Hand-over after the visit to a builder of unmanned survey craft that land on water and work in salt spray.

They need a metal-cased RC-type servo motor with a CAN bus connection, to move control surfaces and payload flaps. They will take 5,000 a year.

**Work**
- 0.44 N m continuously and 2.16 N m for up to half a second, on a 20 mm horn arm.
- 60 degrees in 0.11 s (545 degrees/s), unloaded at 12 V.
- Endless rotation. The angle must be known at power-up, anywhere in the turn.
- Backlash 0.8 degrees at most; position repeats within 1 degree.
- The surface may float when power is off.

**Supply**
- 12 V nominal, 9 to 12.6 V from the battery, 42 W at most.
- Four lines: supply, ground, CAN high and CAN low. The lead must unplug at the servo and leave underneath, since there is no room beside the body.

**Surroundings**
- IP67, -40 to +65 °C.

**Fit, to their existing bracket and horns**
- The body drops through an opening of 36 x 18.5 mm, and its tabs rest on the bracket.
- Four screws with 5 mm grommets, on 41.5 x 7.5 mm, made for a tab 2.5 mm thick.
- The output axis is on the long centre line, 13.4 mm inside the nearer pair of screws.
- The horn has the standard 25-tooth spline, 5.9 mm across, with a central M3 screw. The spline's tip stands 14.1 mm above the bracket face.
- 53 mm is free along the tabs, and 34 mm below the bracket face, not counting the lead's plug.
- Mass 75 g at most.

# The design

**What the opening leaves me**

The 36 x 18.5 mm opening sets the body: 35.5 x 18 mm, with 0.25 mm clear all round. The bracket also fixes the output axis, 10.4 mm from the near end of the body. Everything else has to fit beside or under that shaft.

The peak load rules the strength. 2.16 N m on a 20 mm arm is 108 N sideways on the spline. The continuous 0.44 N m is a question of heat.

With 2 mm walls, the width takes a motor 14 mm across. I choose a brushless one, since brushes would shed dust inside a sealed case. Made to order at 14 x 14 mm, it runs at 24,000 rpm and stalls at 36 mN m and 7.9 A. The output must reach 91 rpm, which allows up to 264:1. I take 201:1, enough for the peak torque from a 9 V battery at +65 °C, if the winding starts no hotter.

**Getting 201:1 into 18 mm**

The last wheel should be as large as the case allows, because its tooth force falls with its radius. The gear room is 15.6 mm wide between 1.2 mm walls. An output gear of 37 teeth at module 0.4 is 15.24 mm over its tips, and a 12-tooth pinion drives it.

That leaves 65:1. In two stages each would be about 8.1:1, and on a 10-tooth pinion of module 0.3 the wheel would be 24.3 mm across, which doesn't fit. So there are four stages: 7/36, 12/38, 10/40 and 12/37, or 200.9:1.

With each gear on its own axis in a row, the first wheel would reach 30 mm beyond the output axis, where the case ends after 25.1 mm. I fold the train instead. The first and third gears share one pin, 9.8 mm from the output. The second gear turns on a spindle 7.5 mm further out, only 1.05 mm beside the motor's axis. Its lower bush therefore stands on a bridge over the motor pinion, and its wheel is a bell that covers the bridge.

At peak torque the output mesh carries 2.16 N m / 7.4 mm = 292 N. The mesh before it carries about 123 N. I estimate flank pressures of 1,860 MPa and 2,170 MPa, against 1,930 MPa for the output gear at 55 HRC and 2,400 MPa for case-hardened teeth. The third wheel and all three compound-gear pinions are therefore 16MnCr5, case-hardened to 60 HRC. The first two wheels and the motor pinion are hardened 42CrMo4. The motor pinion's rim is only 0.35 mm thick, half a tooth's depth. Its teeth carry 18 N at peak torque, and with the rim factor I estimate 490 MPa at their roots; this steel, quenched and tempered, yields from about 900 MPa.

Each wheel is broached to fit its pinion's own teeth, turned down at one end, and pressed on. The teeth carry the torque, so the press fit only has to hold the wheel in place.

The shared pin is 1.99 mm hardened 100Cr6. Taken as a beam held at the facing ends of its bushes, with 292 N and 123 N on the same side, it sees roughly 1,000 MPa. That calls for fully hardened bearing steel. Its foot is pressed into a bronze bush in the gear deck, and its tip sits in another in the top case.

**The output shaft and its seal**

The bearing centres are 14.5 mm apart. The mesh pushes with 292 / cos 20° = 311 N, of which 166 N goes to the upper bearing. The horn force, taken at the spline's tip, adds 164 N. So the upper bearing carries up to 330 N. With the horn force reversed, the lower one carries about 200 N.

An MR106 is rated 218 N static. It serves below but not above, where I use a 686 of 13 mm, rated 440 N. Both are open. The 686 is the 3.5 mm wide version, and an O-ring above it keeps the water out.

That 6 x 1 mm ring runs on the ground journal with 17 % squeeze: a 0.83 mm gap for a 1 mm cord. The surface speed is only 0.04 m/s. The spline is 5.9 mm across, so the ring passes over it unstretched, and a 20-degree lead-in then guides it onto the journal. The shaft is stainless 420, since its end stands in salt spray and its teeth must harden.

**Knowing the angle at power-up**

A sensor on the motor would lose count of the turns when power goes, and would miss the backlash. I put a magnet in the tail of the output shaft, 1 mm above an angle chip on a small board. There is no stop, so the output turns endlessly, and no brake, since the surface may float without power.

**Three cases, and what goes where**

The cases are aluminium 6061, milled and black anodised. Die casting is possible at 5,000 a year, but every seat would still need milling, and cuts through the cast skin can open pores into a sealed room.

- The top case holds the tabs, the upper bearing, the shaft seal and two bushes.
- The middle case is the gear deck above and the motor pocket below. All the deck's seats are cut in one set-up, which keeps their centre distances.
- The bottom cover closes over the control board, which hangs from the middle case, and has a boss for the bus socket.

Spigots with 0.025 mm play a side locate the covers. A 0.6 mm O-ring lies in each joint, squeezed to 0.45 mm. Four M2 x 25 screws run from below into the top case, with about 4 mm of thread. Their holes lie inside the joint seals, so each head has its own O-ring. The raised panel and the trace grooves are there for looks.

**Wiring without wires**

The bus socket goes into the boss from outside. A step takes the plug's push and a set screw its pull. Its tails plug into the control board, and so does the encoder board's header. The motor's pins are soldered into the control board, so there is no loose cable.

**Putting it together**

The motor, with its pinion bonded on, goes up into its pocket and is screwed from above. The lower bearing, the deck's bushes and the pin follow. Then come the first gear, the second gear, the output shaft, and last the third gear, because its wheel lies over the output gear. The upper bearing, the shaft seal and the top case close that side.

From below go the encoder board, the control board and the cover. An M3 port in the end serves for a leak test and is then plugged. For service the four screws free both covers, and the gears are reached from the top. The control board comes out only after unsoldering the motor, or together with it.

**Check against the brief**

- Peak torque 2.16 N m: met on paper down to 9 V and up to +65 °C from a rested winding, to be tested. Wound for 3.5 A and with 8 teeth on its pinion, the motor would give 2.4 N m at 12 V with the winding at 20 °C. But at 9 V the stall current falls by a quarter, and at +65 °C the warmer copper takes about 15 % off it. Both together would leave 2.4 x 0.75 x 0.85 = 1.5 N m. So the motor is wound with fewer turns of thicker wire, for 1.5 times the stall torque, and its pinion has 7 teeth. That makes 1.5 x 1.5 x 8/7 = 2.6 N m, or about 2.4 after half a second, and the current limit trims that. For the peak the train must pass 51 %; I estimate 57 %. The winding alone wouldn't do: within 42 W, copper that the peak has warmed to about 97 °C allows only 2.4 x √0.77 = 2.1 N m. After continuous work the winding may start at 110 °C, where the controller allows only 1.3 A and so no peak. Even without that limit the winding would end near 138 °C, and 9 V would give 2.4 x 1.5 x 8/7 x 0.75 x 0.68 = 2.1 N m. That is a miss: the motor needs better cooling, or more stall torque and a higher temperature limit.
- Speed: met on paper, to be tested. 24,000 / 201 = 119 rpm, or about 715 degrees/s against 545. The 3.5 A winding with 8 teeth would reach 16,000 / 175.75 = 91 rpm or 546 degrees/s, and the seal's drag, about 0.005 N m at the output, would use up what is over.
- Continuous 0.44 N m: not shown, and to be tested. I allow 1.3 A for it, or 3.5 W of heat with the winding at 110 °C. In still air at +65 °C the case alone may not shed that: at about 12 W/m²K its 49 cm² would run 60 K hotter. The winding would be hotter still, and at 140 °C the controller opens the bridge. The bracket has to help, and the heat's way past the grommets must be worked out before release.
- Endless turn and angle at power-up: met.
- Backlash: the teeth alone give 0.29 degrees. With the play of pins and bearings I estimate 0.65, to be measured. Repeatability within 1 degree: to be tested.
- Supply and connection: four poles underneath, met. Left to itself, the motor would draw 7.9 A x 12 V = 95 W at stall. The current limit has to hold the 42 W, at 12.6 V and with a cold winding too, to be tested. It must also stop at 2.16 N m, for which the gears and bearings are sized: 42 W could give 2.4 x 8/7 = 2.7 N m. The peak takes about 4.1 A in the winding, which suits the 5 A bridge and the shunt. From a 9 V battery, 42 W is 4.7 A. The bus socket carries 5 A; the receptacle behind it carries 4 A steadily, and half a second at 4.7 A heats it less than that.
- IP67, salt spray and -40 to +65 °C: to be tested. The grease and the shaft seal are low-temperature grades. The exposed spline may pit in salt, since 420 gives up some corrosion resistance for its hardness. Its steel must change, say to X30CrMoN15-1, or the horn must seal it.
- Opening, grommets, axis and spline: met, with 5 mm holes on 41.5 x 7.5 mm in a 2.5 mm tab, the axis 13.4 mm inside the screws, 25 teeth on 5.9 mm, an M3 thread and the tip at 14.1 mm.
- Room: met, 47.5 mm of 53 along the tabs and 30.1 mm of 34 below the bracket face, without the plug.
- Mass: met on paper at about 66 g of 75, to be weighed.

The tight spots are the lower bearing, at 200 N of 218, and the output gear's flanks, within 4 % of their limit. Pressing closes the small bores, so six in each servo are lapped by hand, or 30,000 a year. The motor and the bus socket are both made to order. These points stay open. The flanks need a full ISO 6336 sum, and a wider gear if it fails. The current limit must be set by measured torque, since a train that passes over 62 % would overload the bearing. Both makers must confirm their data.

design.py (build123d, millimetres) builds the pieces and their assembly, and ends with product, the parts list, where each made piece names the folder of its shop programs. Its other words: bodies: what moves as one, the first standing still; joins: how the copies of a body hold; joints: a tree, each at 0 in the pose drawn; couples: gears, screws, belts and cables; cables: drawn only; order: each copy with the way it comes from, and how far; show: about six seconds of the product at work; stands: false if it is held, hung or bolted down; mounted: what a wall, door or bench holds; yearly: how many are made in a year; spec: the ratings, loads, sizes and flows of such a product; drives: what moves each axis; tools: tool points with their payload. Part 1 of 2:

FILE: design.py
"""DSpower a sealed 12 V brushless CAN servo with a 201:1 steel spur train in a milled aluminium case."""
from math import acos, cos, pi, radians, sin, tan
from typing import NamedTuple

from build123d import *


# ---- Case, outside. The three cases share one datum: the middle of the footprint, level with the end of the boss.
LENGTH, WIDTH, CORNER_R = 35.5, 18, 1.5
END_X, SIDE_Y = LENGTH / 2, WIDTH / 2
BASE_Z = 5.2
LOWER_SEAM_Z = BASE_Z + 6
UPPER_SEAM_Z = LOWER_SEAM_Z + 16
TOP_Z = BASE_Z + 33.5
PANEL_Z, NOSE_Z, DISC_Z = TOP_Z + 0.5, TOP_Z + 1, TOP_Z + 1.5
OUTPUT_X = -END_X + 10.4
RIM_CHAMFER, TRIM_CHAMFER, SEAM_CHAMFER = 0.4, 0.3, 0.1
TAB_SPAN, TAB_T, TAB_R, TAB_Z = 47.5, 2.5, 2, BASE_Z + 24.9
TAB_HOLE_D, TAB_PITCH, TAB_SLOT_W = 5, (41.5, 7.5), 2.6  # open holes for servo grommets
TAB_BLEND_R = 0.2
DISC_D, MARK_DEPTH = 12, 0.2
PANEL_FLANK = [(-14.8, 5.1), (4, 8.1), (15.9, 7.3)]  # three points of its arc
PANEL_NOTCH = [(15.9, 3.3), (12.6, 1.2)]
PANEL_R, PANEL_CHAMFER = 1, 0.2  # steeper than 45 degrees, so that its cutter passes the disc
NOSE_FLANK = [(-END_X + RIM_CHAMFER, 6.4), (-11.5, 3.7)]
NOSE_BLEND_R = 1.2
PANEL_BREAK_X = -13.4  # the panel's chamfer runs out here
BOSS_X, BOSS_D = -END_X + 8, 8.4

# Trace grooves and their dimples on the middle case
GROOVE_BALL_D, GROOVE_DEPTH, GROOVE_PITCH = 1.5, 0.25, 2.5
GROOVE_Z = [LOWER_SEAM_Z + 3.6 + row * GROOVE_PITCH for row in range(4)]
DIMPLE_D, DIMPLE_ANGLE = 2.2, 120
DIMPLE_DEPTH = DIMPLE_D / 2 / tan(radians(DIMPLE_ANGLE / 2))
STEP_RUN = 7.5
SIDE_STEPS = [(-4.4, 1), (-3.5, 3)]  # x and row at which a long groove drops by one row
SIDE_DIMPLES = [(-5.3, 0, -1), (-7.9, 2, -1), (5.4, 1, 1), (7.9, 3, 1)]  # x, row, the end its groove runs to
END_DIMPLES = {-1: [0, 1.7, 3.7, 5.7], 1: [5.7, 3.7, 1.7, 0]}  # y by row at each end; 0 runs right across
PORT_Z, PORT_MOUTH_D, PORT_PLUG_L, PORT_PLUG_SUNK = BASE_Z + 16.8, 3.4, 3, 0.3
PORT_THREAD_DEPTH, PORT_DEPTH = 4.1, 4.9
VENT_D, VENT_X = 1, -END_X + 4.2  # leads from the port past the lower bearing to the gear room
LOCK_Z, LOCK_SCREW_L = BASE_Z + 1.5, 4

# ---- Case joints
LEAD_IN = 0.3
PILOT_INSET, PILOT_R, SPIGOT_H, SPIGOT_PLAY, PILOT_DEPTH = 1.2, 1.6, 1, 0.025, 1.05
GLAND_INSET, GLAND_DEPTH, SEAL_CORD = 0.4, 0.45, 0.6  # with the cord within 0.05 and the depth within 0.02: 15 to 34 % squeeze, 94 % full at most
SCREW_X, SCREW_Y = END_X - PILOT_INSET - PILOT_R, SIDE_Y - PILOT_INSET - PILOT_R
SCREW_SPOTS = [(sx * SCREW_X, sy * SCREW_Y) for sx in (-1, 1) for sy in (-1, 1)]
CASE_SCREW_L, CASE_SCREW_HOLE_D, CASE_THREAD_DEPTH = 25, 2.2, 5
HEAD_BORE_D, HEAD_Z, HEAD_SEAL_D, HEAD_SEAL_DEPTH, HEAD_SEAL_CORD = 4, BASE_Z + 2.1, 3.2, 0.4, 0.5
TAP_DRILL = {1.6: 1.25, 2: 1.6, 3: 2.5}
PITCH = {1.6: 0.35, 2: 0.4, 3: 0.5}
SMALL_SCREW_L, SMALL_SCREW_HOLE_D, SMALL_THREAD_DEPTH = 4, 1.8, 4  # M1.6
PAN_HEAD_D, PAN_HEAD_H = 3.2, 1.3  # ISO 7045 M1.6


# ---- Gear train, from the motor to the output
class Teeth(NamedTuple):
    module: float
    count: int
    shift: float
    backlash: float  # taken off the tooth; least at the output, where it counts most
    topped_d: float = 0  # a pinion's tips are turned down to leave a land of 0.25 module or more

    @property
    def pitch_d(self):
        return self.module * self.count

    @property
    def tip_d(self):
        return self.topped_d or self.module * (self.count + 2 + 2 * self.shift)

    @property
    def root_d(self):
        return self.module * (self.count - 2.5 + 2 * self.shift)


# At 2.16 N m the output mesh carries 292 N: 500 MPa at the roots, and 1860 on flanks that bear 1930 (55 HRC); the third pinion's rim is 1.2 tooth depths.
# The mesh before it carries 123 N: 610 MPa and 2170 on case-hardened flanks that bear 2400; its pinion is solid. The first pinion's 35 N give 520 MPa with its rim factor, and the motor pinion's 18 N give 490 with its own.
MOTOR_PINION, WHEEL_1 = Teeth(0.3, 7, 0.6, 0.03, 2.9), Teeth(0.3, 36, -0.6, 0.03)  # module 0.3 is the finest hob; the shift keeps 7 teeth free of undercut
PINION_1, WHEEL_2 = Teeth(0.3, 12, 0.45, 0.015, 4.4), Teeth(0.3, 38, -0.45, 0.015)
PINION_2, WHEEL_3 = Teeth(0.3, 10, 0.4, 0.015, 3.8), Teeth(0.3, 40, -0.4, 0.015)
PINION_3, OUTPUT_GEAR = Teeth(0.4, 12, 0.45, 0.01, 5.9), Teeth(0.4, 37, -0.45, 0.01)
PRESSURE_ANGLE = 20
MIDDLE_X = OUTPUT_X + (OUTPUT_GEAR.pitch_d + PINION_3.pitch_d) / 2
OUTER_X = MIDDLE_X + (WHEEL_3.pitch_d + PINION_2.pitch_d) / 2
MOTOR_X = MIDDLE_X + (WHEEL_1.pitch_d + MOTOR_PINION.pitch_d) / 2


# ---- Output bearings and shaft seal
class Bearing(NamedTuple):
    d: float
    width: float
    inner_ring_d: float
    outer_ring_bore: float
    ball_d: float


# Stalled on a 20 mm horn, the upper one carries 330 N at most and the lower one 200 N
UPPER_BEARING = Bearing(13, 3.5, 8, 11, 2)  # 686, 440 N static
LOWER_BEARING = Bearing(10, 2.5, 7.2, 8.8, 1.2)  # MR106, 218 N static
BEARING_BORE, JOURNAL_D, SHAFT_FLOAT = 6, 5.995, 0.1
# The O-ring lies on the ground journal over the upper bearing, in a gland of the top case: 17 % squeeze, 79 % full
SHAFT_SEAL_CORD, SHAFT_GLAND_D, SHAFT_GLAND_W, LIP_BORE_D, LIP_T = 1, 7.65, 1.2, 6.15, 0.6
LIP_Z = DISC_Z - LIP_T
UPPER_BEARING_Z = LIP_Z - SHAFT_GLAND_W - UPPER_BEARING.width
UPPER_RELIEF_D, UPPER_RELIEF_DEPTH = 10, 0.15  # keeps the case off the inner ring; the seat is H6, a push fit
LOWER_BEARING_Z, LOWER_SEAT_D, LOWER_RELIEF_D = UPPER_BEARING_Z - 14, LOWER_BEARING.d - 0.01, 8.4
LOWER_SHOULDER_Z = LOWER_BEARING_Z + LOWER_BEARING.width

# ---- Gear stacks, from the ceiling down. The first and third gears run on the fixed middle pin; the second pinion is cut on its own spindle.
# Each wheel is pressed on its pinion's turned-down teeth, which carry the torque: the stub's diameter and the wheel's pilot hole
STUB = {PINION_1: (3.9, 3.2), PINION_2: (3.3, 2.55), PINION_3: (5.2, 4.2)}
STUB_GRIP, STUB_LEAD = 0.02, 0.2
PIN_HOLE_D, PIN_D, PIN_FOOT_D, PIN_CHAMFER = 2, 1.99, 2.02, 0.2  # with the teeth's and the bearings' play the backlash is 0.65 degrees
# Flanged bronze bushes take the journals and the gears' ends. At stall the middle pin's foot puts 220 MPa on its bush, and that 160 MPa on the deck.
BUSH_D, BUSH_L, FLANGE_D, FLANGE_T = 3.5, 3.2, 4.2, 0.25
BRIDGE_BUSH_D, BRIDGE_BUSH_L, BRIDGE_FLANGE_D = 2.8, 2.7, 3.5
BUSH_GRIP, BUSH_MOUTH, BUSH_SPARE = 0.02, 0.1, 0.15
BUSH_LEAD = 0.5  # clears the unreamed foot of its seat
END_FLOAT, HUB_FLOAT = 0.15, 0.05  # the pinions are ground to length, so the stack holds within 0.1
WHEEL_3_W, PINION_3_L, OUTPUT_GEAR_W = 2.1, 6.9, 4.5
WHEEL_GAP, OUTPUT_GAP = 0.3, 0.25  # between wheels that lie over each other
WHEEL_1_W, PINION_1_L, HUB_D, HUB_L = 0.9, 2.6, 3, 0.2  # the third gear rests on the first pinion's hub
WHEEL_2_W, BELL_D, BELL_BORE_D, BELL_DEPTH = 1.1, 8, 6.2, 4.4
CEILING_Z = UPPER_BEARING_Z
GEAR_TOP_Z = CEILING_Z - FLANGE_T - END_FLOAT
OUTPUT_GEAR_Z, GEAR_3_Z = GEAR_TOP_Z - WHEEL_3_W - OUTPUT_GAP - OUTPUT_GEAR_W, GEAR_TOP_Z - PINION_3_L
GEAR_1_Z = GEAR_3_Z - HUB_FLOAT - PINION_1_L
WHEEL_2_Z = GEAR_1_Z + WHEEL_1_W + WHEEL_GAP
BELL_H = GEAR_TOP_Z - WHEEL_3_W - WHEEL_GAP - WHEEL_2_Z
DECK_Z = UPPER_SEAM_Z + SPIGOT_H
BRIDGE_Z, BRIDGE_D = DECK_Z + 2, 5.6  # carries the second gear over the motor pinion; it is cut back so that the first gear drops past
PINION_2_Z = BRIDGE_Z + FLANGE_T
PINION_2_L, PINION_2_STUB_L = GEAR_TOP_Z - PINION_2_Z, WHEEL_2_Z + BELL_H - PINION_2_Z
PIN_TOP_Z, SPINDLE_Z = CEILING_Z + BUSH_L - END_FLOAT, BRIDGE_Z - BRIDGE_BUSH_L + END_FLOAT
# Wells in the deck, each as x, diameter and floor
WELL_Z, WELL_GAP = GEAR_1_Z - FLANGE_T, 0.15
OUTPUT_WELL = (OUTPUT_X, WIDTH - 2 * PILOT_INSET, OUTPUT_GEAR_Z - WELL_GAP)
SHAFT_WELL = (OUTPUT_X, LOWER_SEAT_D + 2 * PIN_CHAMFER, LOWER_SHOULDER_Z)
FIRST_WELL = (MIDDLE_X, WHEEL_1.tip_d + 2 * WELL_GAP, WELL_Z)
SECOND_WELL = (OUTER_X, WHEEL_2.tip_d + 2 * WELL_GAP, WHEEL_2_Z - WELL_GAP)
SPIGOT_GAP = 6.4  # the spigot is cut down where the output gear fills the case's width
MIDDLE_PIN_Z, PIN_FOOT_L = WELL_Z - BUSH_L - BUSH_SPARE, BUSH_L + BUSH_SPARE
GEAR_ROOM_W, GEAR_ROOM_END_X = OUTPUT_WELL[1], OUTER_X + 5.5
POCKET_W, POCKET_Y, POCKET_DEPTH = 4, 4.9, 3  # lighten the ceiling on both sides of the bushes

# ---- Output shaft
SHOULDER_D, GEAR_FILLET_R = 6.8, 0.5
SPLINE_TEETH, SPLINE_D, SPLINE_ROOT_D, SPLINE_LAND, SPLINE_CHAMFER = 25, 5.9, 5.3, 0.14, 0.4  # for the standard 25T servo horn
JOURNAL_END_Z, RUN_OUT_D, RUN_OUT_W = LIP_Z + 0.3, 5.2, 0.4  # chip room for the spline's cutter, outside the seal
SEAL_LEAD_L, SEAL_LEAD_ANGLE, SEAL_LEAD_R = 0.5, 20, 0.5  # the O-ring's lead-in (ISO 3601-2) rises by more than the squeeze and is rounded into the journal
SEAL_LEAD_Z, SEAL_LEAD_D = JOURNAL_END_Z - SEAL_LEAD_L, JOURNAL_D - 2 * SEAL_LEAD_L * tan(radians(SEAL_LEAD_ANGLE))
TIP_Z = DISC_Z + 4
HORN_THREAD_DEPTH = 5  # M3 horn screw
TAIL_Z, TAIL_BORE_D, TAIL_BORE_DEPTH = LOWER_BEARING_Z - 0.4, 3, 11  # hollow through most of the gear, to save weight
SHAFT_L = TIP_Z - TAIL_Z

# ---- Motor, 14 x 14 with Hall sensors, a thermistor in its winding and solder pins
MOTOR_D, MOTOR_L, MOTOR_PLAY, MOTOR_Z = 14, 14, 0.04, WELL_Z - 0.9
MOTOR_CAP_D, MOTOR_CAP_T, MOTOR_CAP_FLAT, MOTOR_CAP_R, MOTOR_CAP_GAP = 13.7, 3, 4.2, 2.6, 0.15  # a flat on the front cap clocks it and passes the middle pin's seat
MOTOR_STEP_Z = MOTOR_Z - MOTOR_CAP_T + MOTOR_CAP_GAP
MOTOR_NOSE_D, MOTOR_NOSE_H, MOTOR_SHAFT_D, MOTOR_SHAFT_L = 4, 0.8, 1, 2.9
MOTOR_FLAT, GLUE_GAP = 0.1, 0.02
ROTOR_D, AIR_GAP, MOTOR_END_T = 6, 0.2, 2
MOTOR_SCREW_Y, MOTOR_SCREW_L, MOTOR_HEAD_BORE_D, MOTOR_HEAD_Z = 5, 3, 3.4, MOTOR_Z + 0.8
MOTOR_THREAD_DEPTH = 2.8
MOTOR_PINION_L, PINION_ROOM_D, PINION_ROOM_Z = 2, 3.3, MOTOR_Z + MOTOR_SHAFT_L + 0.2
NOSE_ROOM_D, NOSE_ROOM_DEPTH = 4.2, 1
PHASE_PINS, PHASE_PIN_D = [(5.6, y) for y in (-1.9, 0, 1.9)], 0.8
HALL_PINS, HALL_PIN_D = [(-4 + k * 1.2, 5) for k in range(6)], 0.4

# ---- Encoder, boards and bus socket
MAGNET_D, MAGNET_H, MAGNET_POCKET_D = 4, 2, 4.1
HOLDER_D, HOLDER_H, HOLDER_STEM_D, HOLDER_STEM_L = 5.5, 3, TAIL_BORE_D - GLUE_GAP, 2.6  # it passes through the bearing with the shaft
MAGNET_Z = TAIL_Z - HOLDER_H
BOARD_T, BOARD_GAP, PIN_PROUD, HOLE_OVER_PIN = 0.8, 0.3, 0.7, 0.2
LEDGE_Z = MAGNET_Z - 2.8  # the angle chip, 1.8 high, lies 1 under the magnet
BAY_L, BAY_W, BAY_R = 12.5, 13.8, 3
ENCODER_SCREWS = [(3.8, 4.4), (-3.8, -4.4)]
ENCODER_Z = LEDGE_Z - BOARD_T
FLOOR_Z, SHELF_Z, SHELF_X = BASE_Z + 1, BASE_Z + 3, BOSS_X + 4
ROOM_INSET, ROOM_R, CORNER_POST, CORNER_POST_R = 1.3, 1.6, 2.8, 2.5
SPIGOT_Z = LOWER_SEAM_Z - SPIGOT_H
CORNER_POST_Z = MOTOR_Z - MOTOR_L - 0.2  # the cover's corner posts stay under the motor
POST_D, POST_Z, POST_SPOTS = 3.2, SPIGOT_Z - 1, [(0.6, -5.4), (0.6, 5.4)]
PEG_X, PEG_POST_D, PEG_D, PEG_H, PEG_HOLE_D = -14.7, 2, 1.15, 0.7, 1.2  # locates and backs the control board beside its two receptacles
CONTROL_Z = POST_Z - BOARD_T
SHEET_T = 0.2
# The bus socket goes into the boss from outside. A step takes the plug's push, the set screw in its pocket the pull; its O-ring stops short of that screw's hole.
SOCKET_BORE_D, SOCKET_D, SOCKET_Z, SOCKET_STEP_Z = 6, 5.9, 0.4, BASE_Z + 0.2
NECK_BORE_D, NECK_D, LOCK_POCKET_DEPTH, LOCK_POCKET_W = 5, 4.8, 0.6, 2.1
SOCKET_MOUTH_D, SOCKET_MOUTH_DEPTH, CONTACT_D = 4.4, 2.5, 0.7
SOCKET_SEAL_Z, SOCKET_GROOVE_D, SOCKET_GROOVE_W, SOCKET_SEAL_CORD = 4.1, 4.5, 1.3, 1
# Its tails plug through the control board into a 2 mm receptacle, and the encoder board's 1.27 mm header into another; both take up 0.25 of offset.
BUS_PITCH, BUS_PIN_D, BUS_HOLE_D, BUS_BODY = 2, 0.5, 1.1, (4, 4)
LINK_PITCH, LINK_PIN_D, LINK_BODY, LINK_X, LINK_Y = 1.27, 0.4, (3, 2.6), OUTPUT_X + 2.4, -4.7
RECEPTACLE_H, HEADER_H, PIN_IN = 2.2, 1.5, 1.8

UP = (Align.CENTER, Align.CENTER, Align.MIN)


# ---- Sketches that several features share
def level(z):
    return Plane.XY.offset(z)


def end_face(side):
    """An end of the case, its normal pointing out."""
    return Plane((side * END_X, 0, 0), x_dir=(0, side, 0), z_dir=(side, 0, 0))


def both_sides(half):
    """The points of a half outline with y > 0, then their mirror images."""
    return [*half, *((x, -y) for x, y in reversed(half))]


def footprint(inset=0, radius=CORNER_R):
    with BuildSketch() as sketch:
        RectangleRounded(LENGTH - 2 * inset, WIDTH - 2 * inset, radius)
    return sketch.sketch


def pilot_outline(grow=0):
    return footprint(PILOT_INSET - grow, PILOT_R + grow)


def tab_outline():
    with BuildSketch() as sketch:
        RectangleRounded(TAB_SPAN, WIDTH, TAB_R)
    return sketch.sketch


def panel_outline():
    with BuildSketch() as sketch:
        with BuildLine():
            ThreePointArc(*PANEL_FLANK)
            Polyline(PANEL_FLANK[2], *both_sides(PANEL_NOTCH), (PANEL_FLANK[2][0], -PANEL_FLANK[2][1]))
            ThreePointArc(*[(x, -y) for x, y in PANEL_FLANK])
            Line(*both_sides(PANEL_FLANK[:1]))
        make_face()
        fillet(sketch.vertices().filter_by(lambda v: v.X > 0), PANEL_R)
    return sketch.sketch


def nose_outline():
    """The disc and the nose that widens from it to the output end."""
    with BuildSketch() as sketch:
        Polygon(*both_sides(NOSE_FLANK)[::-1], align=None)
        with Locations((OUTPUT_X, 0)):
            Circle(DISC_D / 2)
        fillet(sketch.vertices().filter_by(lambda v: NOSE_FLANK[0][0] + 1 < v.X < OUTPUT_X), NOSE_BLEND_R)
    return sketch.sketch


def gear_room_outline():
    with BuildSketch() as sketch:
        length = GEAR_ROOM_END_X - OUTPUT_X + GEAR_ROOM_W / 2
        with Locations((GEAR_ROOM_END_X - length / 2, 0)):
            SlotOverall(length, GEAR_ROOM_W)
    return sketch.sketch


def motor_cap_outline(gap=0):
    with BuildSketch() as sketch:
        Circle(MOTOR_CAP_D / 2 - gap)
        split(bisect_by=Plane.YZ.offset(gap - MOTOR_CAP_FLAT))
        fillet(sketch.vertices().filter_by(lambda v: v.X < 0), MOTOR_CAP_R - gap)
    return sketch.sketch


def bay_outline(gap=0):
    with BuildSketch() as sketch:
        RectangleRounded(BAY_L - 2 * gap, BAY_W - 2 * gap, BAY_R - gap)
    return sketch.sketch


def board_room_outline(gap=0, start_x=None):
    """The bottom cover's room between its four corner posts, or the part of it beyond start_x."""
    wall_x, wall_y = END_X - ROOM_INSET - gap, SIDE_Y - ROOM_INSET - gap
    post_x, post_y = SCREW_X - CORNER_POST - gap, SCREW_Y - CORNER_POST - gap
    far = [(post_x, wall_y), (post_x, post_y), (wall_x, post_y)]
    near = [(-x, y) for x, y in reversed(far)] if start_x is None else [(start_x, wall_y)]
    at_post = lambda v: abs(abs(v.X) - post_x) + abs(abs(v.Y) - post_y) < 0.01
    with BuildSketch() as sketch:
        Polygon(*both_sides(near + far)[::-1], align=None)
        corners = sketch.vertices()
        fillet(corners.filter_by(lambda v: not at_post(v)), ROOM_R - gap)
        fillet(sketch.vertices().filter_by(at_post), CORNER_POST_R + gap)
    return sketch.sketch


def four_pins(pitch):
    return [(sx * pitch / 2, sy * pitch / 2) for sx in (-1, 1) for sy in (-1, 1)]


def polar(radius, angle):
    return radius * cos(angle), radius * sin(angle)


def half_tooth(teeth, radius):
    """Half the angle that an involute tooth spans at this radius."""
    involute = lambda a: tan(a) - a
    angle, pitch_r = radians(PRESSURE_ANGLE), teeth.pitch_d / 2
    base_r = pitch_r * cos(angle)
    thick = teeth.module * (pi / 2 + 2 * teeth.shift * tan(angle)) - teeth.backlash
    return thick / teeth.pitch_d + involute(angle) - involute(acos(min(base_r / radius, 1)))


def gear_outline(teeth, tip_d=None):
    """Involute spur teeth, the first on +x."""
    root_r, tip_r = teeth.root_d / 2, (tip_d or teeth.tip_d) / 2
    foot_r = max(root_r, teeth.pitch_d / 2 * cos(radians(PRESSURE_ANGLE)))
    radii = [foot_r + (tip_r - foot_r) * k / 4 for k in range(5)]
    step, edges = 2 * pi / teeth.count, []
    for middle in (k * step for k in range(teeth.count)):
        rise, fall = ([polar(r, middle + side * half_tooth(teeth, r)) for r in radii] for side in (-1, 1))
        root = [polar(root_r, middle + turn) for turn in (half_tooth(teeth, root_r), step / 2, step - half_tooth(teeth, root_r))]
        edges += [Edge.make_spline([Vector(p) for p in flank]) for flank in (rise, fall)]
        edges += [Edge.make_three_point_arc(rise[-1], polar(tip_r, middle), fall[-1]), Edge.make_three_point_arc(*root)]
        if foot_r > root_r:
            edges += [Edge.make_line(fall[0], root[0]), Edge.make_line(polar(root_r, middle - half_tooth(teeth, root_r)), rise[0])]
    face = Face(Wire(edges))
    return face if face.normal_at().Z > 0 else -face


def turned(profile, mode=Mode.ADD):
    """Revolves a closed profile of (diameter, z) about z, in the part being built."""
    return revolve(Face(Wire.make_polygon([(d / 2, 0, z) for d, z in profile])), Axis.Z, mode=mode)


def bore(diameter, depth, lead_in=0):
    """A flat-bottomed hole with a 45 degree lead-in, running down from z = 0."""
    with BuildPart(mode=Mode.PRIVATE) as tool:
        mouth = [(diameter + 2 * lead_in, 0), (diameter, -lead_in)] if lead_in else [(diameter, 0)]
        turned([(0, 0), *mouth, (diameter, -depth), (0, -depth)])
    return tool.part


def tapped(size, depth):
    """A blind thread at its major diameter, with the tap drill's hole running on past it."""
    drill, end = TAP_DRILL[size], -depth - 3 * PITCH[size]
    with BuildPart(mode=Mode.PRIVATE) as tool:
        turned([(0, 0), (size, 0), (size, -depth), (drill, -depth), (drill, end), (0, end - drill / 2 / tan(radians(70)))])
    return tool.part


def from_below(x, y, z):
    return Location((x, y, z), (180, 0, 0))


def rim_at(part, z):
    """The outer edges of the widest face at this height."""
    faces = part.faces().filter_by(Plane.XY).filter_by(lambda f: abs(f.center().Z - z) < 0.001)
    return max(faces, key=lambda f: f.bounding_box().diagonal).outer_wire().edges()


# ---- Cases
def make_top_case():
    tab_top, relief_z = TAB_Z + TAB_T, LIP_Z - SHAFT_GLAND_W + UPPER_RELIEF_DEPTH
    with BuildPart() as blend:
        with Locations((0, 0, TAB_Z)):
            Box(TAB_SPAN, TAB_SPAN, TAB_T, align=UP)
        extrude(level(tab_top) * footprint(), TAB_T)
        fillet(blend.faces().filter_by(Plane.XY).sort_by(Axis.Z)[1].inner_wires()[0].edges(), TAB_BLEND_R)
        with Locations((0, 0, tab_top)):
            Box(TAB_SPAN, WIDTH - TAB_BLEND_R, 2 * TAB_BLEND_R, align=UP, mode=Mode.INTERSECT)
    with BuildPart() as panel:
        extrude(level(TOP_Z) * panel_outline(), PANEL_Z - TOP_Z)
        chamfer(rim_at(panel, PANEL_Z), PANEL_CHAMFER, angle=60, reference=panel.faces().sort_by(Axis.Z)[-1])
        extrude(level(TOP_Z) * split(panel_outline(), Plane.YZ.offset(PANEL_BREAK_X), Keep.BOTTOM, mode=Mode.PRIVATE), PANEL_Z - TOP_Z)
    with BuildPart() as nose:
        extrude(level(TOP_Z) * nose_outline(), NOSE_Z - TOP_Z)
        split(bisect_by=Plane((NOSE_FLANK[0][0], 0, TOP_Z), z_dir=(1, 0, -1)))
        with Locations((OUTPUT_X, 0, TOP_Z)):
            Cylinder(DISC_D / 2, DISC_Z - TOP_Z, align=UP)
        chamfer(rim_at(nose, DISC_Z), TRIM_CHAMFER)
    with BuildPart() as case:
        extrude(level(UPPER_SEAM_Z) * footprint(), TOP_Z - UPPER_SEAM_Z)
        chamfer(rim_at(case, TOP_Z), RIM_CHAMFER)
        chamfer(rim_at(case, UPPER_SEAM_Z), SEAM_CHAMFER)
        add([panel.part, nose.part])
        # Quarter marks on the disc
        for along, across in (((1, 0, 0), (0, 1, 0)), ((0, -1, 0), (1, 0, 0))):
            with BuildSketch(Plane((OUTPUT_X, 0, DISC_Z), x_dir=across, z_dir=along)):
                Polygon((0, -MARK_DEPTH), (MARK_DEPTH, 0), (-MARK_DEPTH, 0), align=None)
            extrude(amount=DISC_D / 2, both=True, mode=Mode.SUBTRACT)
        # Mounting tabs
        with BuildSketch(level(TAB_Z)):
            add(tab_outline())
            with GridLocations(*TAB_PITCH, 2, 2):
                Circle(TAB_HOLE_D / 2, mode=Mode.SUBTRACT)
            with GridLocations(TAB_SPAN, TAB_PITCH[1], 2, 2):
                Rectangle(TAB_SPAN - TAB_PITCH[0], TAB_SLOT_W, mode=Mode.SUBTRACT)
        extrude(amount=TAB_T)
        add(blend.part)
        # Seal gland, pilot and gear room
        extrude(level(UPPER_SEAM_Z) * pilot_outline(PILOT_INSET - GLAND_INSET), GLAND_DEPTH, mode=Mode.SUBTRACT)
        extrude(level(UPPER_SEAM_Z) * pilot_outline(), PILOT_DEPTH, mode=Mode.SUBTRACT)
        extrude(level(UPPER_SEAM_Z) * gear_room_outline(), CEILING_Z - UPPER_SEAM_Z, mode=Mode.SUBTRACT)
        with BuildSketch(level(CEILING_Z)), Locations(*[((MIDDLE_X + OUTER_X) / 2, y) for y in (-POCKET_Y, POCKET_Y)]):
            SlotCenterToCenter(OUTER_X - MIDDLE_X, POCKET_W)
        extrude(amount=POCKET_DEPTH, mode=Mode.SUBTRACT)
        # Seats of the bearing, the shaft seal and the pin bushes, and the case screws' threads
        with Locations(from_below(OUTPUT_X, 0, CEILING_Z)):
            add([bore(UPPER_BEARING.d, UPPER_BEARING.width, LEAD_IN), bore(UPPER_RELIEF_D, relief_z - CEILING_Z), bore(LIP_BORE_D, DISC_Z - CEILING_Z)], mode=Mode.SUBTRACT)
        add(from_below(OUTPUT_X, 0, relief_z) * bore(SHAFT_GLAND_D, LIP_Z - relief_z, PIN_CHAMFER), mode=Mode.SUBTRACT)
        for x in (MIDDLE_X, OUTER_X):
            add(from_below(x, 0, CEILING_Z) * bore(BUSH_D, BUSH_L + BUSH_SPARE, BUSH_MOUTH), mode=Mode.SUBTRACT)
        for x, y in SCREW_SPOTS:
            add(from_below(x, y, UPPER_SEAM_Z + PILOT_DEPTH) * tapped(2, CASE_THREAD_DEPTH), mode=Mode.SUBTRACT)
    return case.part


def side_grooves():
    """The grooves of a long side, each as (x, z) points; a point at reach stands for the start of a corner."""
    reach = END_X - CORNER_R
    stepped = [[(-reach, GROOVE_Z[row]), (x, GROOVE_Z[row]), (x + STEP_RUN, GROOVE_Z[row - 1]), (reach, GROOVE_Z[row - 1])] for x, row in SIDE_STEPS]
    return stepped + [[(x, GROOVE_Z[row]), (end * reach, GROOVE_Z[row])] for x, row, end in SIDE_DIMPLES]


def groove_cutters():
    """What the ball cutter sweeps on the side with y > 0 and round its two corners, run by run."""
    ball_r = GROOVE_BALL_D / 2
    out = ball_r - GROOVE_DEPTH
    corner_x, corner_y, runs = END_X - CORNER_R, SIDE_Y - CORNER_R, []
    for points in side_grooves():
        with BuildLine() as run:
            Polyline(*[(x, SIDE_Y + out, z) for x, z in points])
            if len(points) > 2:
                fillet(run.vertices().sort_by(Axis.X)[1:3], GROOVE_BALL_D)
            for x, z in (p for p in points if abs(p[0]) == corner_x):
                end = 1 if x > 0 else -1
                stop_y = END_DIMPLES[end][GROOVE_Z.index(z)]
                TangentArc((x, SIDE_Y + out, z), (end * (END_X + out), corner_y, z), tangent=(end, 0, 0))
                Line((end * (END_X + out), corner_y, z), (end * (END_X + out), stop_y, z))
        path = run.wire()
        runs.append(Solid.sweep(Plane(path @ 0, z_dir=path % 0) * Face(Wire.make_circle(ball_r)), path))
    return runs


def make_middle_case():
    cutters = groove_cutters()
    with BuildPart() as dimple:
        turned([(0, 0), (DIMPLE_D, 0), (0, -DIMPLE_DEPTH)])
    with BuildPart() as case:
        extrude(level(LOWER_SEAM_Z) * footprint(), UPPER_SEAM_Z - LOWER_SEAM_Z)
        chamfer(rim_at(case, LOWER_SEAM_Z) + rim_at(case, UPPER_SEAM_Z), SEAM_CHAMFER)
        # Trace grooves and dimples; the far side mirrors the near one
        for cutter in cutters:
            add([cutter, cutter.mirror(Plane.XZ)], mode=Mode.SUBTRACT)
        spots = [Plane((x, side * SIDE_Y, GROOVE_Z[row]), z_dir=(0, side, 0)) for x, row, _ in SIDE_DIMPLES for side in (-1, 1)]
        spots += [Plane((end * END_X, side * y, z), z_dir=(end, 0, 0)) for end, ys in END_DIMPLES.items() for y, z in zip(ys, GROOVE_Z) if y for side in (-1, 1)]
        add([spot * dimple.part for spot in spots], mode=Mode.SUBTRACT)
        # Spigots that pilot both covers; the upper one is the gear deck
        extrude(level(SPIGOT_Z) * pilot_outline(-SPIGOT_PLAY), DECK_Z - SPIGOT_Z)
        chamfer(rim_at(case, SPIGOT_Z) + rim_at(case, DECK_Z), PIN_CHAMFER)
        # Wells of the gears, and the bridge that stands in the second one
        for x, d, floor in (OUTPUT_WELL, SHAFT_WELL, SECOND_WELL):
            add(Pos(x, 0, DECK_Z) * bore(d, DECK_Z - floor), mode=Mode.SUBTRACT)
        with Locations((OUTPUT_X, 0, OUTPUT_WELL[2])):
            Box(SPIGOT_GAP, WIDTH, SPIGOT_H, align=UP, mode=Mode.SUBTRACT)
        with Locations((OUTER_X, 0, SECOND_WELL[2])):
            Cylinder(BRIDGE_D / 2, BRIDGE_Z - SECOND_WELL[2], align=UP)
        add(Pos(MIDDLE_X, 0, BRIDGE_Z) * bore(FIRST_WELL[1], BRIDGE_Z - WELL_Z), mode=Mode.SUBTRACT)
        # Posts and peg of the control board
        with Locations(*[(x, y, POST_Z) for x, y in POST_SPOTS]):
            Cylinder(POST_D / 2, SPIGOT_Z - POST_Z, align=UP)
        with Locations((PEG_X, 0, POST_Z)):
            Cylinder(PEG_POST_D / 2, SPIGOT_Z - POST_Z, align=UP)
        with Locations((PEG_X, 0, POST_Z - PEG_H)):
            Cylinder(PEG_D / 2, PEG_H, align=UP)
        chamfer(rim_at(case, POST_Z - PEG_H), PIN_CHAMFER)
        # From above: bearing seat, bush seats, motor screws and case screws
        with Locations((OUTPUT_X, 0, LOWER_SHOULDER_Z)):
            add([bore(LOWER_SEAT_D, LOWER_BEARING.width, PIN_CHAMFER), bore(LOWER_RELIEF_D, LOWER_SHOULDER_Z - LEDGE_Z)], mode=Mode.SUBTRACT)
        add(Pos(MIDDLE_X, 0, WELL_Z) * bore(BUSH_D, BUSH_L + BUSH_SPARE, BUSH_MOUTH), mode=Mode.SUBTRACT)
        add(Pos(OUTER_X, 0, BRIDGE_Z) * bore(BRIDGE_BUSH_D, BRIDGE_BUSH_L + BUSH_SPARE, BUSH_MOUTH), mode=Mode.SUBTRACT)
        with Locations((MOTOR_X, -MOTOR_SCREW_Y, DECK_Z), (MOTOR_X, MOTOR_SCREW_Y, DECK_Z)):
            CounterBoreHole(SMALL_SCREW_HOLE_D / 2, MOTOR_HEAD_BORE_D / 2, DECK_Z - MOTOR_HEAD_Z, DECK_Z - MOTOR_Z)
        with Locations(*[(x, y, DECK_Z) for x, y in SCREW_SPOTS]):
            Hole(CASE_SCREW_HOLE_D / 2)
        # From below: motor pocket, encoder bay and the boards' threads
        add(from_below(MOTOR_X, 0, SPIGOT_Z) * bore(MOTOR_D, MOTOR_STEP_Z - SPIGOT_Z, SEAM_CHAMFER), mode=Mode.SUBTRACT)
        extrude(Pos(MOTOR_X, 0, MOTOR_STEP_Z) * motor_cap_outline(), MOTOR_Z - MOTOR_STEP_Z, mode=Mode.SUBTRACT)
        add(from_below(MOTOR_X, 0, MOTOR_Z) * bore(NOSE_ROOM_D, NOSE_ROOM_DEPTH), mode=Mode.SUBTRACT)
        add(from_below(MOTOR_X, 0, MOTOR_Z) * bore(PINION_ROOM_D, PINION_ROOM_Z - MOTOR_Z), mode=Mode.SUBTRACT)
        extrude(Pos(OUTPUT_X, 0, SPIGOT_Z) * bay_outline(), LEDGE_Z - SPIGOT_Z, mode=Mode.SUBTRACT)
        with Locations(*[from_below(OUTPUT_X + x, y, LEDGE_Z) for x, y in ENCODER_SCREWS], *[from_below(x, y, POST_Z) for x, y in POST_SPOTS]):
            add(tapped(1.6, SMALL_THREAD_DEPTH), mode=Mode.SUBTRACT)
        # Leak-test port
        with Locations(end_face(-1).location * Pos(0, PORT_Z)):
            add([bore(3, PORT_THREAD_DEPTH, (PORT_MOUTH_D - 3) / 2), bore(TAP_DRILL[3], PORT_DEPTH)], mode=Mode.SUBTRACT)
        add(Pos(VENT_X, 0, DECK_Z) * bore(VENT_D, DECK_Z - PORT_Z), mode=Mode.SUBTRACT)
    return case.part


def make_bottom_cover():
    with BuildPart() as cover:
        extrude(level(BASE_Z) * footprint(), LOWER_SEAM_Z - BASE_Z)
        chamfer(rim_at(cover, BASE_Z), PIN_CHAMFER)
        chamfer(rim_at(cover, LOWER_SEAM_Z), SEAM_CHAMFER)
        with Locations((BOSS_X, 0, 0)):
            Cylinder(BOSS_D / 2, BASE_Z, align=UP)
        chamfer(rim_at(cover, 0), PIN_CHAMFER)
        # Seal gland, pilot and the room of the control board
        extrude(level(LOWER_SEAM_Z) * pilot_outline(PILOT_INSET - GLAND_INSET), -GLAND_DEPTH, mode=Mode.SUBTRACT)
        extrude(level(CORNER_POST_Z) * pilot_outline(), LOWER_SEAM_Z - CORNER_POST_Z, mode=Mode.SUBTRACT)
        extrude(level(SHELF_Z) * board_room_outline(), LOWER_SEAM_Z - SHELF_Z, mode=Mode.SUBTRACT)
        extrude(level(FLOOR_Z) * board_room_outline(start_x=SHELF_X), SHELF_Z - FLOOR_Z, mode=Mode.SUBTRACT)
        # Bore of the bus socket and its set screw
        with Locations(from_below(BOSS_X, 0, 0)):
            add([bore(SOCKET_BORE_D, SOCKET_STEP_Z, LEAD_IN), bore(NECK_BORE_D, SHELF_Z)], mode=Mode.SUBTRACT)
        with Locations(end_face(-1).location * Pos(0, LOCK_Z)):
            add(bore(2, END_X + BOSS_X), mode=Mode.SUBTRACT)
        # Case screws: the head sinks in, with an O-ring under it
        with Locations(*[from_below(x, y, BASE_Z) for x, y in SCREW_SPOTS]):
            CounterBoreHole(CASE_SCREW_HOLE_D / 2, HEAD_BORE_D / 2, HEAD_Z - BASE_Z)
            add(bore(HEAD_SEAL_D, HEAD_Z + HEAD_SEAL_DEPTH - BASE_Z), mode=Mode.SUBTRACT)
    return cover.part


# ---- Gear train
def shaft_profile():
    """The output shaft as turned, (diameter, z) from the tail to the tip."""
    gear_z, upper_z, spline_z = OUTPUT_GEAR_Z, UPPER_BEARING_Z - SHAFT_FLOAT, JOURNAL_END_Z + RUN_OUT_W
    steps = [(JOURNAL_D - 2 * LEAD_IN, TAIL_Z), (JOURNAL_D, TAIL_Z + LEAD_IN), (JOURNAL_D, LOWER_SHOULDER_Z), (SHOULDER_D, LOWER_SHOULDER_Z), (SHOULDER_D, gear_z),
             (OUTPUT_GEAR.tip_d, gear_z), (OUTPUT_GEAR.tip_d, gear_z + OUTPUT_GEAR_W), (SHOULDER_D, gear_z + OUTPUT_GEAR_W), (SHOULDER_D, upper_z),
             (JOURNAL_D, upper_z), (JOURNAL_D, SEAL_LEAD_Z), (SEAL_LEAD_D, JOURNAL_END_Z), (RUN_OUT_D, JOURNAL_END_Z), (RUN_OUT_D, spline_z), (SPLINE_D, spline_z),
             (SPLINE_D, TIP_Z - SPLINE_CHAMFER), (SPLINE_D - 2 * SPLINE_CHAMFER, TIP_Z)]
    return [(d, z - TAIL_Z) for d, z in steps]


def cut_teeth(teeth, z, width):
    """Cuts the tooth gaps into the turned blank that is being built."""
    gaps = Face(Wire.make_circle(teeth.tip_d / 2 + 1), [gear_outline(teeth).outer_wire()])
    return extrude(level(z) * gaps, width, dir=(0, 0, 1), mode=Mode.SUBTRACT)


def spline_points():
    """The serration's flanks, drawn on a little past its diameter."""
    step, tip_r, root_r = 2 * pi / SPLINE_TEETH, SPLINE_D / 2 + 0.02, SPLINE_ROOT_D / 2
    tooth = [(root_r, (SPLINE_LAND / root_r - step) / 2), (tip_r, -SPLINE_LAND / tip_r / 2)]
    tooth += [(r, -a) for r, a in reversed(tooth)]
    return [polar(r, a + k * step) for k in range(SPLINE_TEETH) for r, a in tooth]


def make_output_shaft():
    spline_z = JOURNAL_END_Z + RUN_OUT_W - TAIL_Z
    with BuildPart() as shaft:
        turned([(0, 0), *shaft_profile(), (0, SHAFT_L)])
        shoulders = shaft.edges().filter_by(GeomType.CIRCLE).filter_by(lambda e: abs(2 * e.radius - SHOULDER_D) < 0.001).sort_by(Axis.Z)
        fillet(shoulders[1:3], GEAR_FILLET_R)
        fillet(shaft.edges().filter_by(GeomType.CIRCLE).filter_by(lambda e: abs(2 * e.radius - JOURNAL_D) < 0.001).sort_by(Axis.Z)[-1], SEAL_LEAD_R)
        cut_teeth(OUTPUT_GEAR, OUTPUT_GEAR_Z - TAIL_Z, OUTPUT_GEAR_W)
        with BuildSketch(level(spline_z)):
            Circle(SPLINE_D)
            Polygon(*spline_points(), align=None, mode=Mode.SUBTRACT)
        extrude(amount=SHAFT_L - spline_z, mode=Mode.SUBTRACT)
        add(from_below(0, 0, 0) * bore(TAIL_BORE_D, TAIL_BORE_DEPTH, PIN_CHAMFER), mode=Mode.SUBTRACT)
        with Locations((0, 0, SHAFT_L)):
            add([tapped(3, HORN_THREAD_DEPTH), bore(3, LEAD_IN, SEAM_CHAMFER)], mode=Mode.SUBTRACT)
    return shaft.part


def stub_profile(teeth, stub_l):
    """A pinion's turned-down end, with its lead-in, as (diameter, z)."""
    stub_d = STUB[teeth][0]
    return [(stub_d - 2 * STUB_LEAD, 0), (stub_d, STUB_LEAD), (stub_d, stub_l), (teeth.tip_d, stub_l)]


def toothed(teeth, width, stub_l):
    """A pinion's teeth, turned down from z = 0 to take the wheel."""
    with BuildPart(mode=Mode.PRIVATE) as part:
        extrude(gear_outline(teeth), width)
        turned([*stub_profile(teeth, stub_l), (2 * teeth.tip_d, stub_l), (2 * teeth.tip_d, 0)], Mode.SUBTRACT)
    return part.part


def stub_bore(teeth):
    """The broached bore of a wheel: its pinion's stub teeth, tight on their tips."""
    stub_d, pilot_d = STUB[teeth]
    with BuildSketch() as sketch:
        add(gear_outline(teeth, stub_d - STUB_GRIP))
        Circle(pilot_d / 2)
    return sketch.sketch


def wheel(teeth, width, pinion_teeth):
    with BuildPart() as part:
        extrude(gear_outline(teeth), width)
        extrude(stub_bore(pinion_teeth), width, mode=Mode.SUBTRACT)
    return part.part


def make_first_pinion():
    with BuildPart() as part:
        add(toothed(PINION_1, PINION_1_L - HUB_L, WHEEL_1_W))
        Cylinder(HUB_D / 2, PINION_1_L, align=UP)
        Hole(PIN_HOLE_D / 2)
    return part.part


def make_second_pinion():
    """Cut on its spindle, with a journal at each end."""
    with BuildPart() as part:
        add(Pos(0, 0, SPINDLE_Z - PINION_2_Z) * round_pin(PIN_TOP_Z - SPINDLE_Z))
        add(toothed(PINION_2, PINION_2_L, PINION_2_STUB_L))
    return part.part


def make_third_pinion():
    with BuildPart() as part:
        add(toothed(PINION_3, PINION_3_L, WHEEL_3_W))
        Hole(PIN_HOLE_D / 2)
    return part.part


def make_first_wheel():
    return wheel(WHEEL_1, WHEEL_1_W, PINION_1)


def make_second_wheel():
    """Bell-shaped: it covers the bridge and lifts its pinion to the third wheel."""
    with BuildPart() as part:
        extrude(gear_outline(WHEEL_2), WHEEL_2_W)
        Cylinder(BELL_D / 2, BELL_H, align=UP)
        chamfer(rim_at(part, BELL_H), LEAD_IN)
        Cylinder(BELL_BORE_D / 2, BELL_DEPTH, align=UP, mode=Mode.SUBTRACT)
        extrude(stub_bore(PINION_2), BELL_H, mode=Mode.SUBTRACT)
    return part.part


def make_third_wheel():
    return wheel(WHEEL_3, WHEEL_3_W, PINION_3)


def motor_pinion_bore():
    """A D for the motor's flatted shaft, with room for retaining compound."""
    with BuildSketch() as sketch:
        Circle((MOTOR_SHAFT_D + GLUE_GAP) / 2)
        split(bisect_by=Plane.YZ.offset(MOTOR_SHAFT_D / 2 - MOTOR_FLAT), keep=Keep.BOTTOM)
    return sketch.sketch


def make_motor_pinion():
    with BuildPart() as part:
        extrude(gear_outline(MOTOR_PINION), MOTOR_PINION_L)
        extrude(motor_pinion_bore(), MOTOR_PINION_L, mode=Mode.SUBTRACT)
    return part.part


def round_pin(length):
    with BuildPart(mode=Mode.PRIVATE) as pin:
        Cylinder(PIN_D / 2, length, align=UP)
        chamfer(pin.edges().filter_by(GeomType.CIRCLE), PIN_CHAMFER)
    return pin.part


def make_middle_pin():
    """Its foot is pressed, dry, into the deck's bush."""
    with BuildPart() as pin:
        Cylinder(PIN_FOOT_D / 2, PIN_FOOT_L, align=UP)
        chamfer(rim_at(pin, 0), PIN_CHAMFER)
        add(round_pin(PIN_TOP_Z - MIDDLE_PIN_Z))
    return pin.part


def bush(seat_d, length, flange_d):
    """Its flange stands on z = 0, and its body points down."""
    with BuildPart() as part:
        extrude(Face(Wire.make_circle((seat_d + BUSH_GRIP) / 2)), -length)
        chamfer(rim_at(part, -length), BUSH_LEAD, STUB_LEAD, reference=part.faces().filter_by(GeomType.CYLINDER)[0])
        Cylinder(flange_d / 2, FLANGE_T, align=UP)
        add(Pos(0, 0, FLANGE_T) * bore(PIN_HOLE_D, length + FLANGE_T, BUSH_MOUTH), mode=Mode.SUBTRACT)
    return part.part


def make_pin_bush():
    return bush(BUSH_D, BUSH_L, FLANGE_D)


def make_bridge_bush():
    return bush(BRIDGE_BUSH_D, BRIDGE_BUSH_L, BRIDGE_FLANGE_D)


def make_magnet_holder():
    with BuildPart() as holder:
        Cylinder(HOLDER_D / 2, HOLDER_H, align=UP)
        Cylinder(HOLDER_STEM_D / 2, HOLDER_H + HOLDER_STEM_L, align=UP)
        chamfer(rim_at(holder, HOLDER_H + HOLDER_STEM_L), LEAD_IN)
        add(from_below(0, 0, 0) * bore(MAGNET_POCKET_D, MAGNET_H), mode=Mode.SUBTRACT)
    return holder.part


# ---- Boards
def control_holes():
    """Holes of the control board by part, as (x, y, diameter)."""
    return {"phase": [(MOTOR_X + x, y, PHASE_PIN_D + HOLE_OVER_PIN) for x, y in PHASE_PINS],
            "hall": [(MOTOR_X + x, y, HALL_PIN_D + HOLE_OVER_PIN) for x, y in HALL_PINS],
            "bus": [(BOSS_X + x, y, BUS_HOLE_D) for x, y in four_pins(BUS_PITCH)],
            "peg": [(PEG_X, 0, PEG_HOLE_D)]}


def make_control_board():
    with BuildPart() as board:
        extrude(board_room_outline(BOARD_GAP), BOARD_T)
        with Locations(*POST_SPOTS):
            Hole(SMALL_SCREW_HOLE_D / 2)
        for x, y, d in sum(control_holes().values(), []):
            with Locations((x, y)):
                Hole(d / 2)
    return board.part


def make_encoder_board():
    with BuildPart() as board:
        extrude(bay_outline(BOARD_GAP / 2), BOARD_T)
        with Locations(*ENCODER_SCREWS):
            Hole(SMALL_SCREW_HOLE_D / 2)
    return board.part


def make_insulating_sheet():
    """Self-adhesive film on the cover's floor, under the parts and the motor's pins."""
    with BuildPart() as sheet:
        extrude(board_room_outline(BOARD_GAP, SHELF_X + BOARD_GAP), SHEET_T)
    return sheet.part

# ---- Bought parts
def make_motor_stator():
    """Its front face is z = 0."""
    pin_l = MOTOR_Z - MOTOR_L - CONTROL_Z + PIN_PROUD
    with BuildPart() as stator:
        with Locations((0, 0, -MOTOR_L)):
            Cylinder((MOTOR_D - MOTOR_PLAY) / 2, MOTOR_L - MOTOR_CAP_T, align=UP)
        chamfer(stator.edges().filter_by(GeomType.CIRCLE), SEAM_CHAMFER)
        extrude(motor_cap_outline(MOTOR_CAP_GAP), -MOTOR_CAP_T)
        Cylinder(MOTOR_NOSE_D / 2, MOTOR_NOSE_H, align=UP)
        with Locations((0, 0, MOTOR_END_T - MOTOR_L)):
            Cylinder(ROTOR_D / 2 + AIR_GAP, MOTOR_L - MOTOR_END_T - MOTOR_CAP_T, align=UP, mode=Mode.SUBTRACT)
        add(Pos(0, 0, MOTOR_NOSE_H) * bore(MOTOR_SHAFT_D + MOTOR_PLAY, MOTOR_NOSE_H + MOTOR_L - MOTOR_END_T / 4), mode=Mode.SUBTRACT)
        with Locations((0, -MOTOR_SCREW_Y), (0, MOTOR_SCREW_Y)):
            add(bore(1.6, MOTOR_THREAD_DEPTH), mode=Mode.SUBTRACT)
        with BuildSketch(level(-MOTOR_L)):
            with Locations(*PHASE_PINS):
                Circle(PHASE_PIN_D / 2)
            with Locations(*HALL_PINS):
                Circle(HALL_PIN_D / 2)
        extrude(amount=-pin_l)
    return stator.part


def make_motor_rotor():
    with BuildPart() as rotor:
        with Locations((0, 0, MOTOR_END_T / 2 - MOTOR_L)):
            Cylinder(MOTOR_SHAFT_D / 2, MOTOR_L - MOTOR_END_T / 2 + MOTOR_SHAFT_L, align=UP)
        with Locations((0, 0, (MOTOR_END_T - MOTOR_CAP_T - MOTOR_L) / 2)):
            Cylinder(ROTOR_D / 2, MOTOR_L - MOTOR_END_T - MOTOR_CAP_T - END_FLOAT)
        with Locations((MOTOR_SHAFT_D / 2, 0, MOTOR_SHAFT_L - MOTOR_PINION_L)):
            Box(2 * MOTOR_FLAT, MOTOR_SHAFT_D, MOTOR_PINION_L, align=UP, mode=Mode.SUBTRACT)
    return rotor.part


def outer_ring(bearing):
    # The balls and their cage are drawn as one ring
    with BuildPart() as ring:
        Cylinder(bearing.d / 2, bearing.width, align=UP)
        chamfer(ring.edges().filter_by(GeomType.CIRCLE), SEAM_CHAMFER)
        Hole(bearing.outer_ring_bore / 2)
        with Locations((0, 0, bearing.width / 2)):
            Torus((BEARING_BORE + bearing.d) / 4, bearing.ball_d / 2)
    return ring.part


def inner_ring(bearing):
    with BuildPart() as ring:
        Cylinder(bearing.inner_ring_d / 2, bearing.width, align=UP)
        Hole(BEARING_BORE / 2)
        chamfer(ring.edges().filter_by(GeomType.CIRCLE).sort_by(SortBy.RADIUS)[:2], SEAM_CHAMFER)
        with Locations((0, 0, bearing.width / 2)):
            Torus((BEARING_BORE + bearing.d) / 4, bearing.ball_d / 2 + 0.01, mode=Mode.SUBTRACT)
    return ring.part


def make_bearing_outer_ring():
    return outer_ring(LOWER_BEARING)


def make_bearing_inner_ring():
    return inner_ring(LOWER_BEARING)


def make_upper_bearing_outer_ring():
    return outer_ring(UPPER_BEARING)


def make_upper_bearing_inner_ring():
    return inner_ring(UPPER_BEARING)


def make_magnet():
    with BuildPart() as magnet:
        Cylinder(MAGNET_D / 2, MAGNET_H, align=UP)
        chamfer(magnet.edges().filter_by(GeomType.CIRCLE), 0.15)
    return magnet.part


def o_ring(inside, cord):
    with BuildPart() as ring:
        Torus((inside + cord) / 2, cord / 2)
    return ring.part


def make_case_seal():
    """A round O-ring, drawn as it lies round a spigot."""
    path = pilot_outline(SEAL_CORD / 2 - SPIGOT_PLAY).wire()
    with BuildPart() as seal:
        sweep(Plane(path @ 0, z_dir=path % 0) * Face(Wire.make_circle(SEAL_CORD / 2)), path)
    return seal.part


def make_bus_socket():
    """Its mouth is z = 0; a key in the mouth clocks the plug, and the set screw bears on the flat floor of a pocket in its neck."""
    step, length = SOCKET_STEP_Z - SOCKET_Z, SHELF_Z - SOCKET_Z
    with BuildPart() as socket:
        Cylinder(SOCKET_D / 2, step, align=UP)
        chamfer(rim_at(socket, 0), LEAD_IN)
        Cylinder(NECK_D / 2, length, align=UP)
        chamfer(rim_at(socket, length), SEAM_CHAMFER)
        with BuildSketch():
            Circle(SOCKET_MOUTH_D / 2)
            with Locations(*four_pins(BUS_PITCH)):
                Circle(CONTACT_D / 2, mode=Mode.SUBTRACT)
            with Locations((SOCKET_MOUTH_D / 2, 0)):
                Rectangle(1, CONTACT_D, mode=Mode.SUBTRACT)
        extrude(amount=SOCKET_MOUTH_DEPTH, mode=Mode.SUBTRACT)
        with BuildSketch(level(SOCKET_SEAL_Z - SOCKET_Z)):
            Circle(SOCKET_D)
            Circle(SOCKET_GROOVE_D / 2, mode=Mode.SUBTRACT)
        extrude(amount=SOCKET_GROOVE_W / 2, both=True, mode=Mode.SUBTRACT)
        with Locations((-NECK_D / 2, 0, LOCK_Z - SOCKET_Z)):
            Box(2 * LOCK_POCKET_DEPTH, NECK_D, LOCK_POCKET_W, mode=Mode.SUBTRACT)
        with Locations(*[(x, y, length) for x, y in four_pins(BUS_PITCH)]):
            Cylinder(BUS_PIN_D / 2, POST_Z + PIN_IN - SHELF_Z, align=UP)
    return socket.part


def receptacle(body, pitch, pin_d):
    """It stands on z = 0; its sprung contacts are drawn as plain holes."""
    with BuildPart() as part:
        Box(*body, RECEPTACLE_H, align=UP)
        with Locations(*four_pins(pitch)):
            Hole(pin_d / 2)
    return part.part


def make_bus_receptacle():
    return receptacle(BUS_BODY, BUS_PITCH, BUS_PIN_D)


def make_encoder_receptacle():
    return receptacle(LINK_BODY, LINK_PITCH, LINK_PIN_D)


def make_encoder_header():
    """It hangs under z = 0."""
    with BuildPart() as header:
        Box(*LINK_BODY, HEADER_H, align=(Align.CENTER, Align.CENTER, Align.MAX))
        with BuildSketch(), Locations(*four_pins(LINK_PITCH)):
            Circle(LINK_PIN_D / 2)
        extrude(amount=POST_Z + RECEPTACLE_H - PIN_IN - ENCODER_Z)
    return header.part


def screw(size, length, head_d, head_h, key, pan=False):
    """Its origin is under the head: a hexagon socket, or a pan head with a cross recess."""
    with BuildPart() as part:
        extrude(Face(Wire.make_circle(size / 2)), -length)
        chamfer(rim_at(part, -length), 0.12 * size)
        if head_h:
            Cylinder(head_d / 2, head_h, align=UP)
            fillet(rim_at(part, head_h), head_h * (0.55 if pan else 0.1))
        with BuildSketch(level(head_h)):
            if pan:
                Rectangle(key, key / 4)
                Rectangle(key / 4, key)
            else:
                RegularPolygon(key / 2, 6, major_radius=False)
        extrude(amount=-0.55 * (head_h or size), mode=Mode.SUBTRACT)
    return part.part


LOCK_X = BOSS_X - NECK_D / 2 + LOCK_POCKET_DEPTH - LOCK_SCREW_L


def into_mesh(pinion_teeth, wheel_teeth, wheel_turn):
    """The turn of a pinion on the +x side of its wheel that puts a gap where the wheel has a tooth."""
    return (180 + 180 / pinion_teeth.count - wheel_turn * wheel_teeth.count / pinion_teeth.count) % (360 / pinion_teeth.count)


THIRD_TURN = into_mesh(PINION_3, OUTPUT_GEAR, 0)
SECOND_TURN = into_mesh(PINION_2, WHEEL_3, THIRD_TURN)
FIRST_TURN = into_mesh(PINION_1, WHEEL_2, SECOND_TURN - 180) - 180  # this pinion lies on the -x side
MOTOR_TURN = into_mesh(MOTOR_PINION, WHEEL_1, FIRST_TURN)

if __name__ == "__main__":
    pin_bush, case_seal, case_screw = make_pin_bush(), make_case_seal(), screw(2, CASE_SCREW_L, 3.8, 2, 1.5)
    motor_screw, board_screw = (screw(1.6, length, PAN_HEAD_D, PAN_HEAD_H, 1.7, pan=True) for length in (MOTOR_SCREW_L, SMALL_SCREW_L))
    screw_seal = o_ring(2, HEAD_SEAL_CORD)
    assembly = Compound(children=[
        Location((0, 0, 0)) * make_middle_case(),  # Middle case-1
        Location((0, 0, 0)) * make_top_case(),  # Top case-1
        Location((0, 0, 0)) * make_bottom_cover(),  # Bottom cover-1
        Location((OUTPUT_X, 0, TAIL_Z)) * make_output_shaft(),  # Output shaft-1
        Location((MIDDLE_X, 0, GEAR_1_Z), (0, 0, FIRST_TURN)) * make_first_wheel(),  # First wheel-1
        Location((MIDDLE_X, 0, GEAR_1_Z), (0, 0, FIRST_TURN)) * make_first_pinion(),  # First pinion-1
        Location((OUTER_X, 0, WHEEL_2_Z), (0, 0, SECOND_TURN)) * make_second_wheel(),  # Second wheel-1
        Location((OUTER_X, 0, PINION_2_Z), (0, 0, SECOND_TURN)) * make_second_pinion(),  # Second pinion-1
        Location((MIDDLE_X, 0, GEAR_TOP_Z), (180, 0, -THIRD_TURN)) * make_third_wheel(),  # Third wheel-1
        Location((MIDDLE_X, 0, GEAR_TOP_Z), (180, 0, -THIRD_TURN)) * make_third_pinion(),  # Third pinion-1
        Location((MOTOR_X, 0, MOTOR_Z + MOTOR_SHAFT_L - MOTOR_PINION_L), (0, 0, MOTOR_TURN)) * make_motor_pinion(),  # Motor pinion-1
        Location((MIDDLE_X, 0, MIDDLE_PIN_Z)) * make_middle_pin(),  # Middle pin-1
        *[from_below(x, 0, CEILING_Z) * pin_bush for x in (MIDDLE_X, OUTER_X)],  # Pin bush
        Location((MIDDLE_X, 0, WELL_Z)) * pin_bush,  # Pin bush-3
        Location((OUTER_X, 0, BRIDGE_Z)) * make_bridge_bush(),  # Bridge bush-1
        Location((OUTPUT_X, 0, LOWER_BEARING_Z)) * make_bearing_outer_ring(),  # Bearing outer ring-1
        Location((OUTPUT_X, 0, LOWER_BEARING_Z)) * make_bearing_inner_ring(),  # Bearing inner ring-1
        Location((OUTPUT_X, 0, UPPER_BEARING_Z)) * make_upper_bearing_outer_ring(),  # Upper bearing outer ring-1
        Location((OUTPUT_X, 0, UPPER_BEARING_Z)) * make_upper_bearing_inner_ring(),  # Upper bearing inner ring-1
        Location((MOTOR_X, 0, MOTOR_Z)) * make_motor_stator(),  # Motor stator-1
        Location((MOTOR_X, 0, MOTOR_Z), (0, 0, MOTOR_TURN)) * make_motor_rotor(),  # Motor rotor-1
        *[Location((MOTOR_X, y, MOTOR_HEAD_Z)) * motor_screw for y in (-MOTOR_SCREW_Y, MOTOR_SCREW_Y)],  # Motor screw
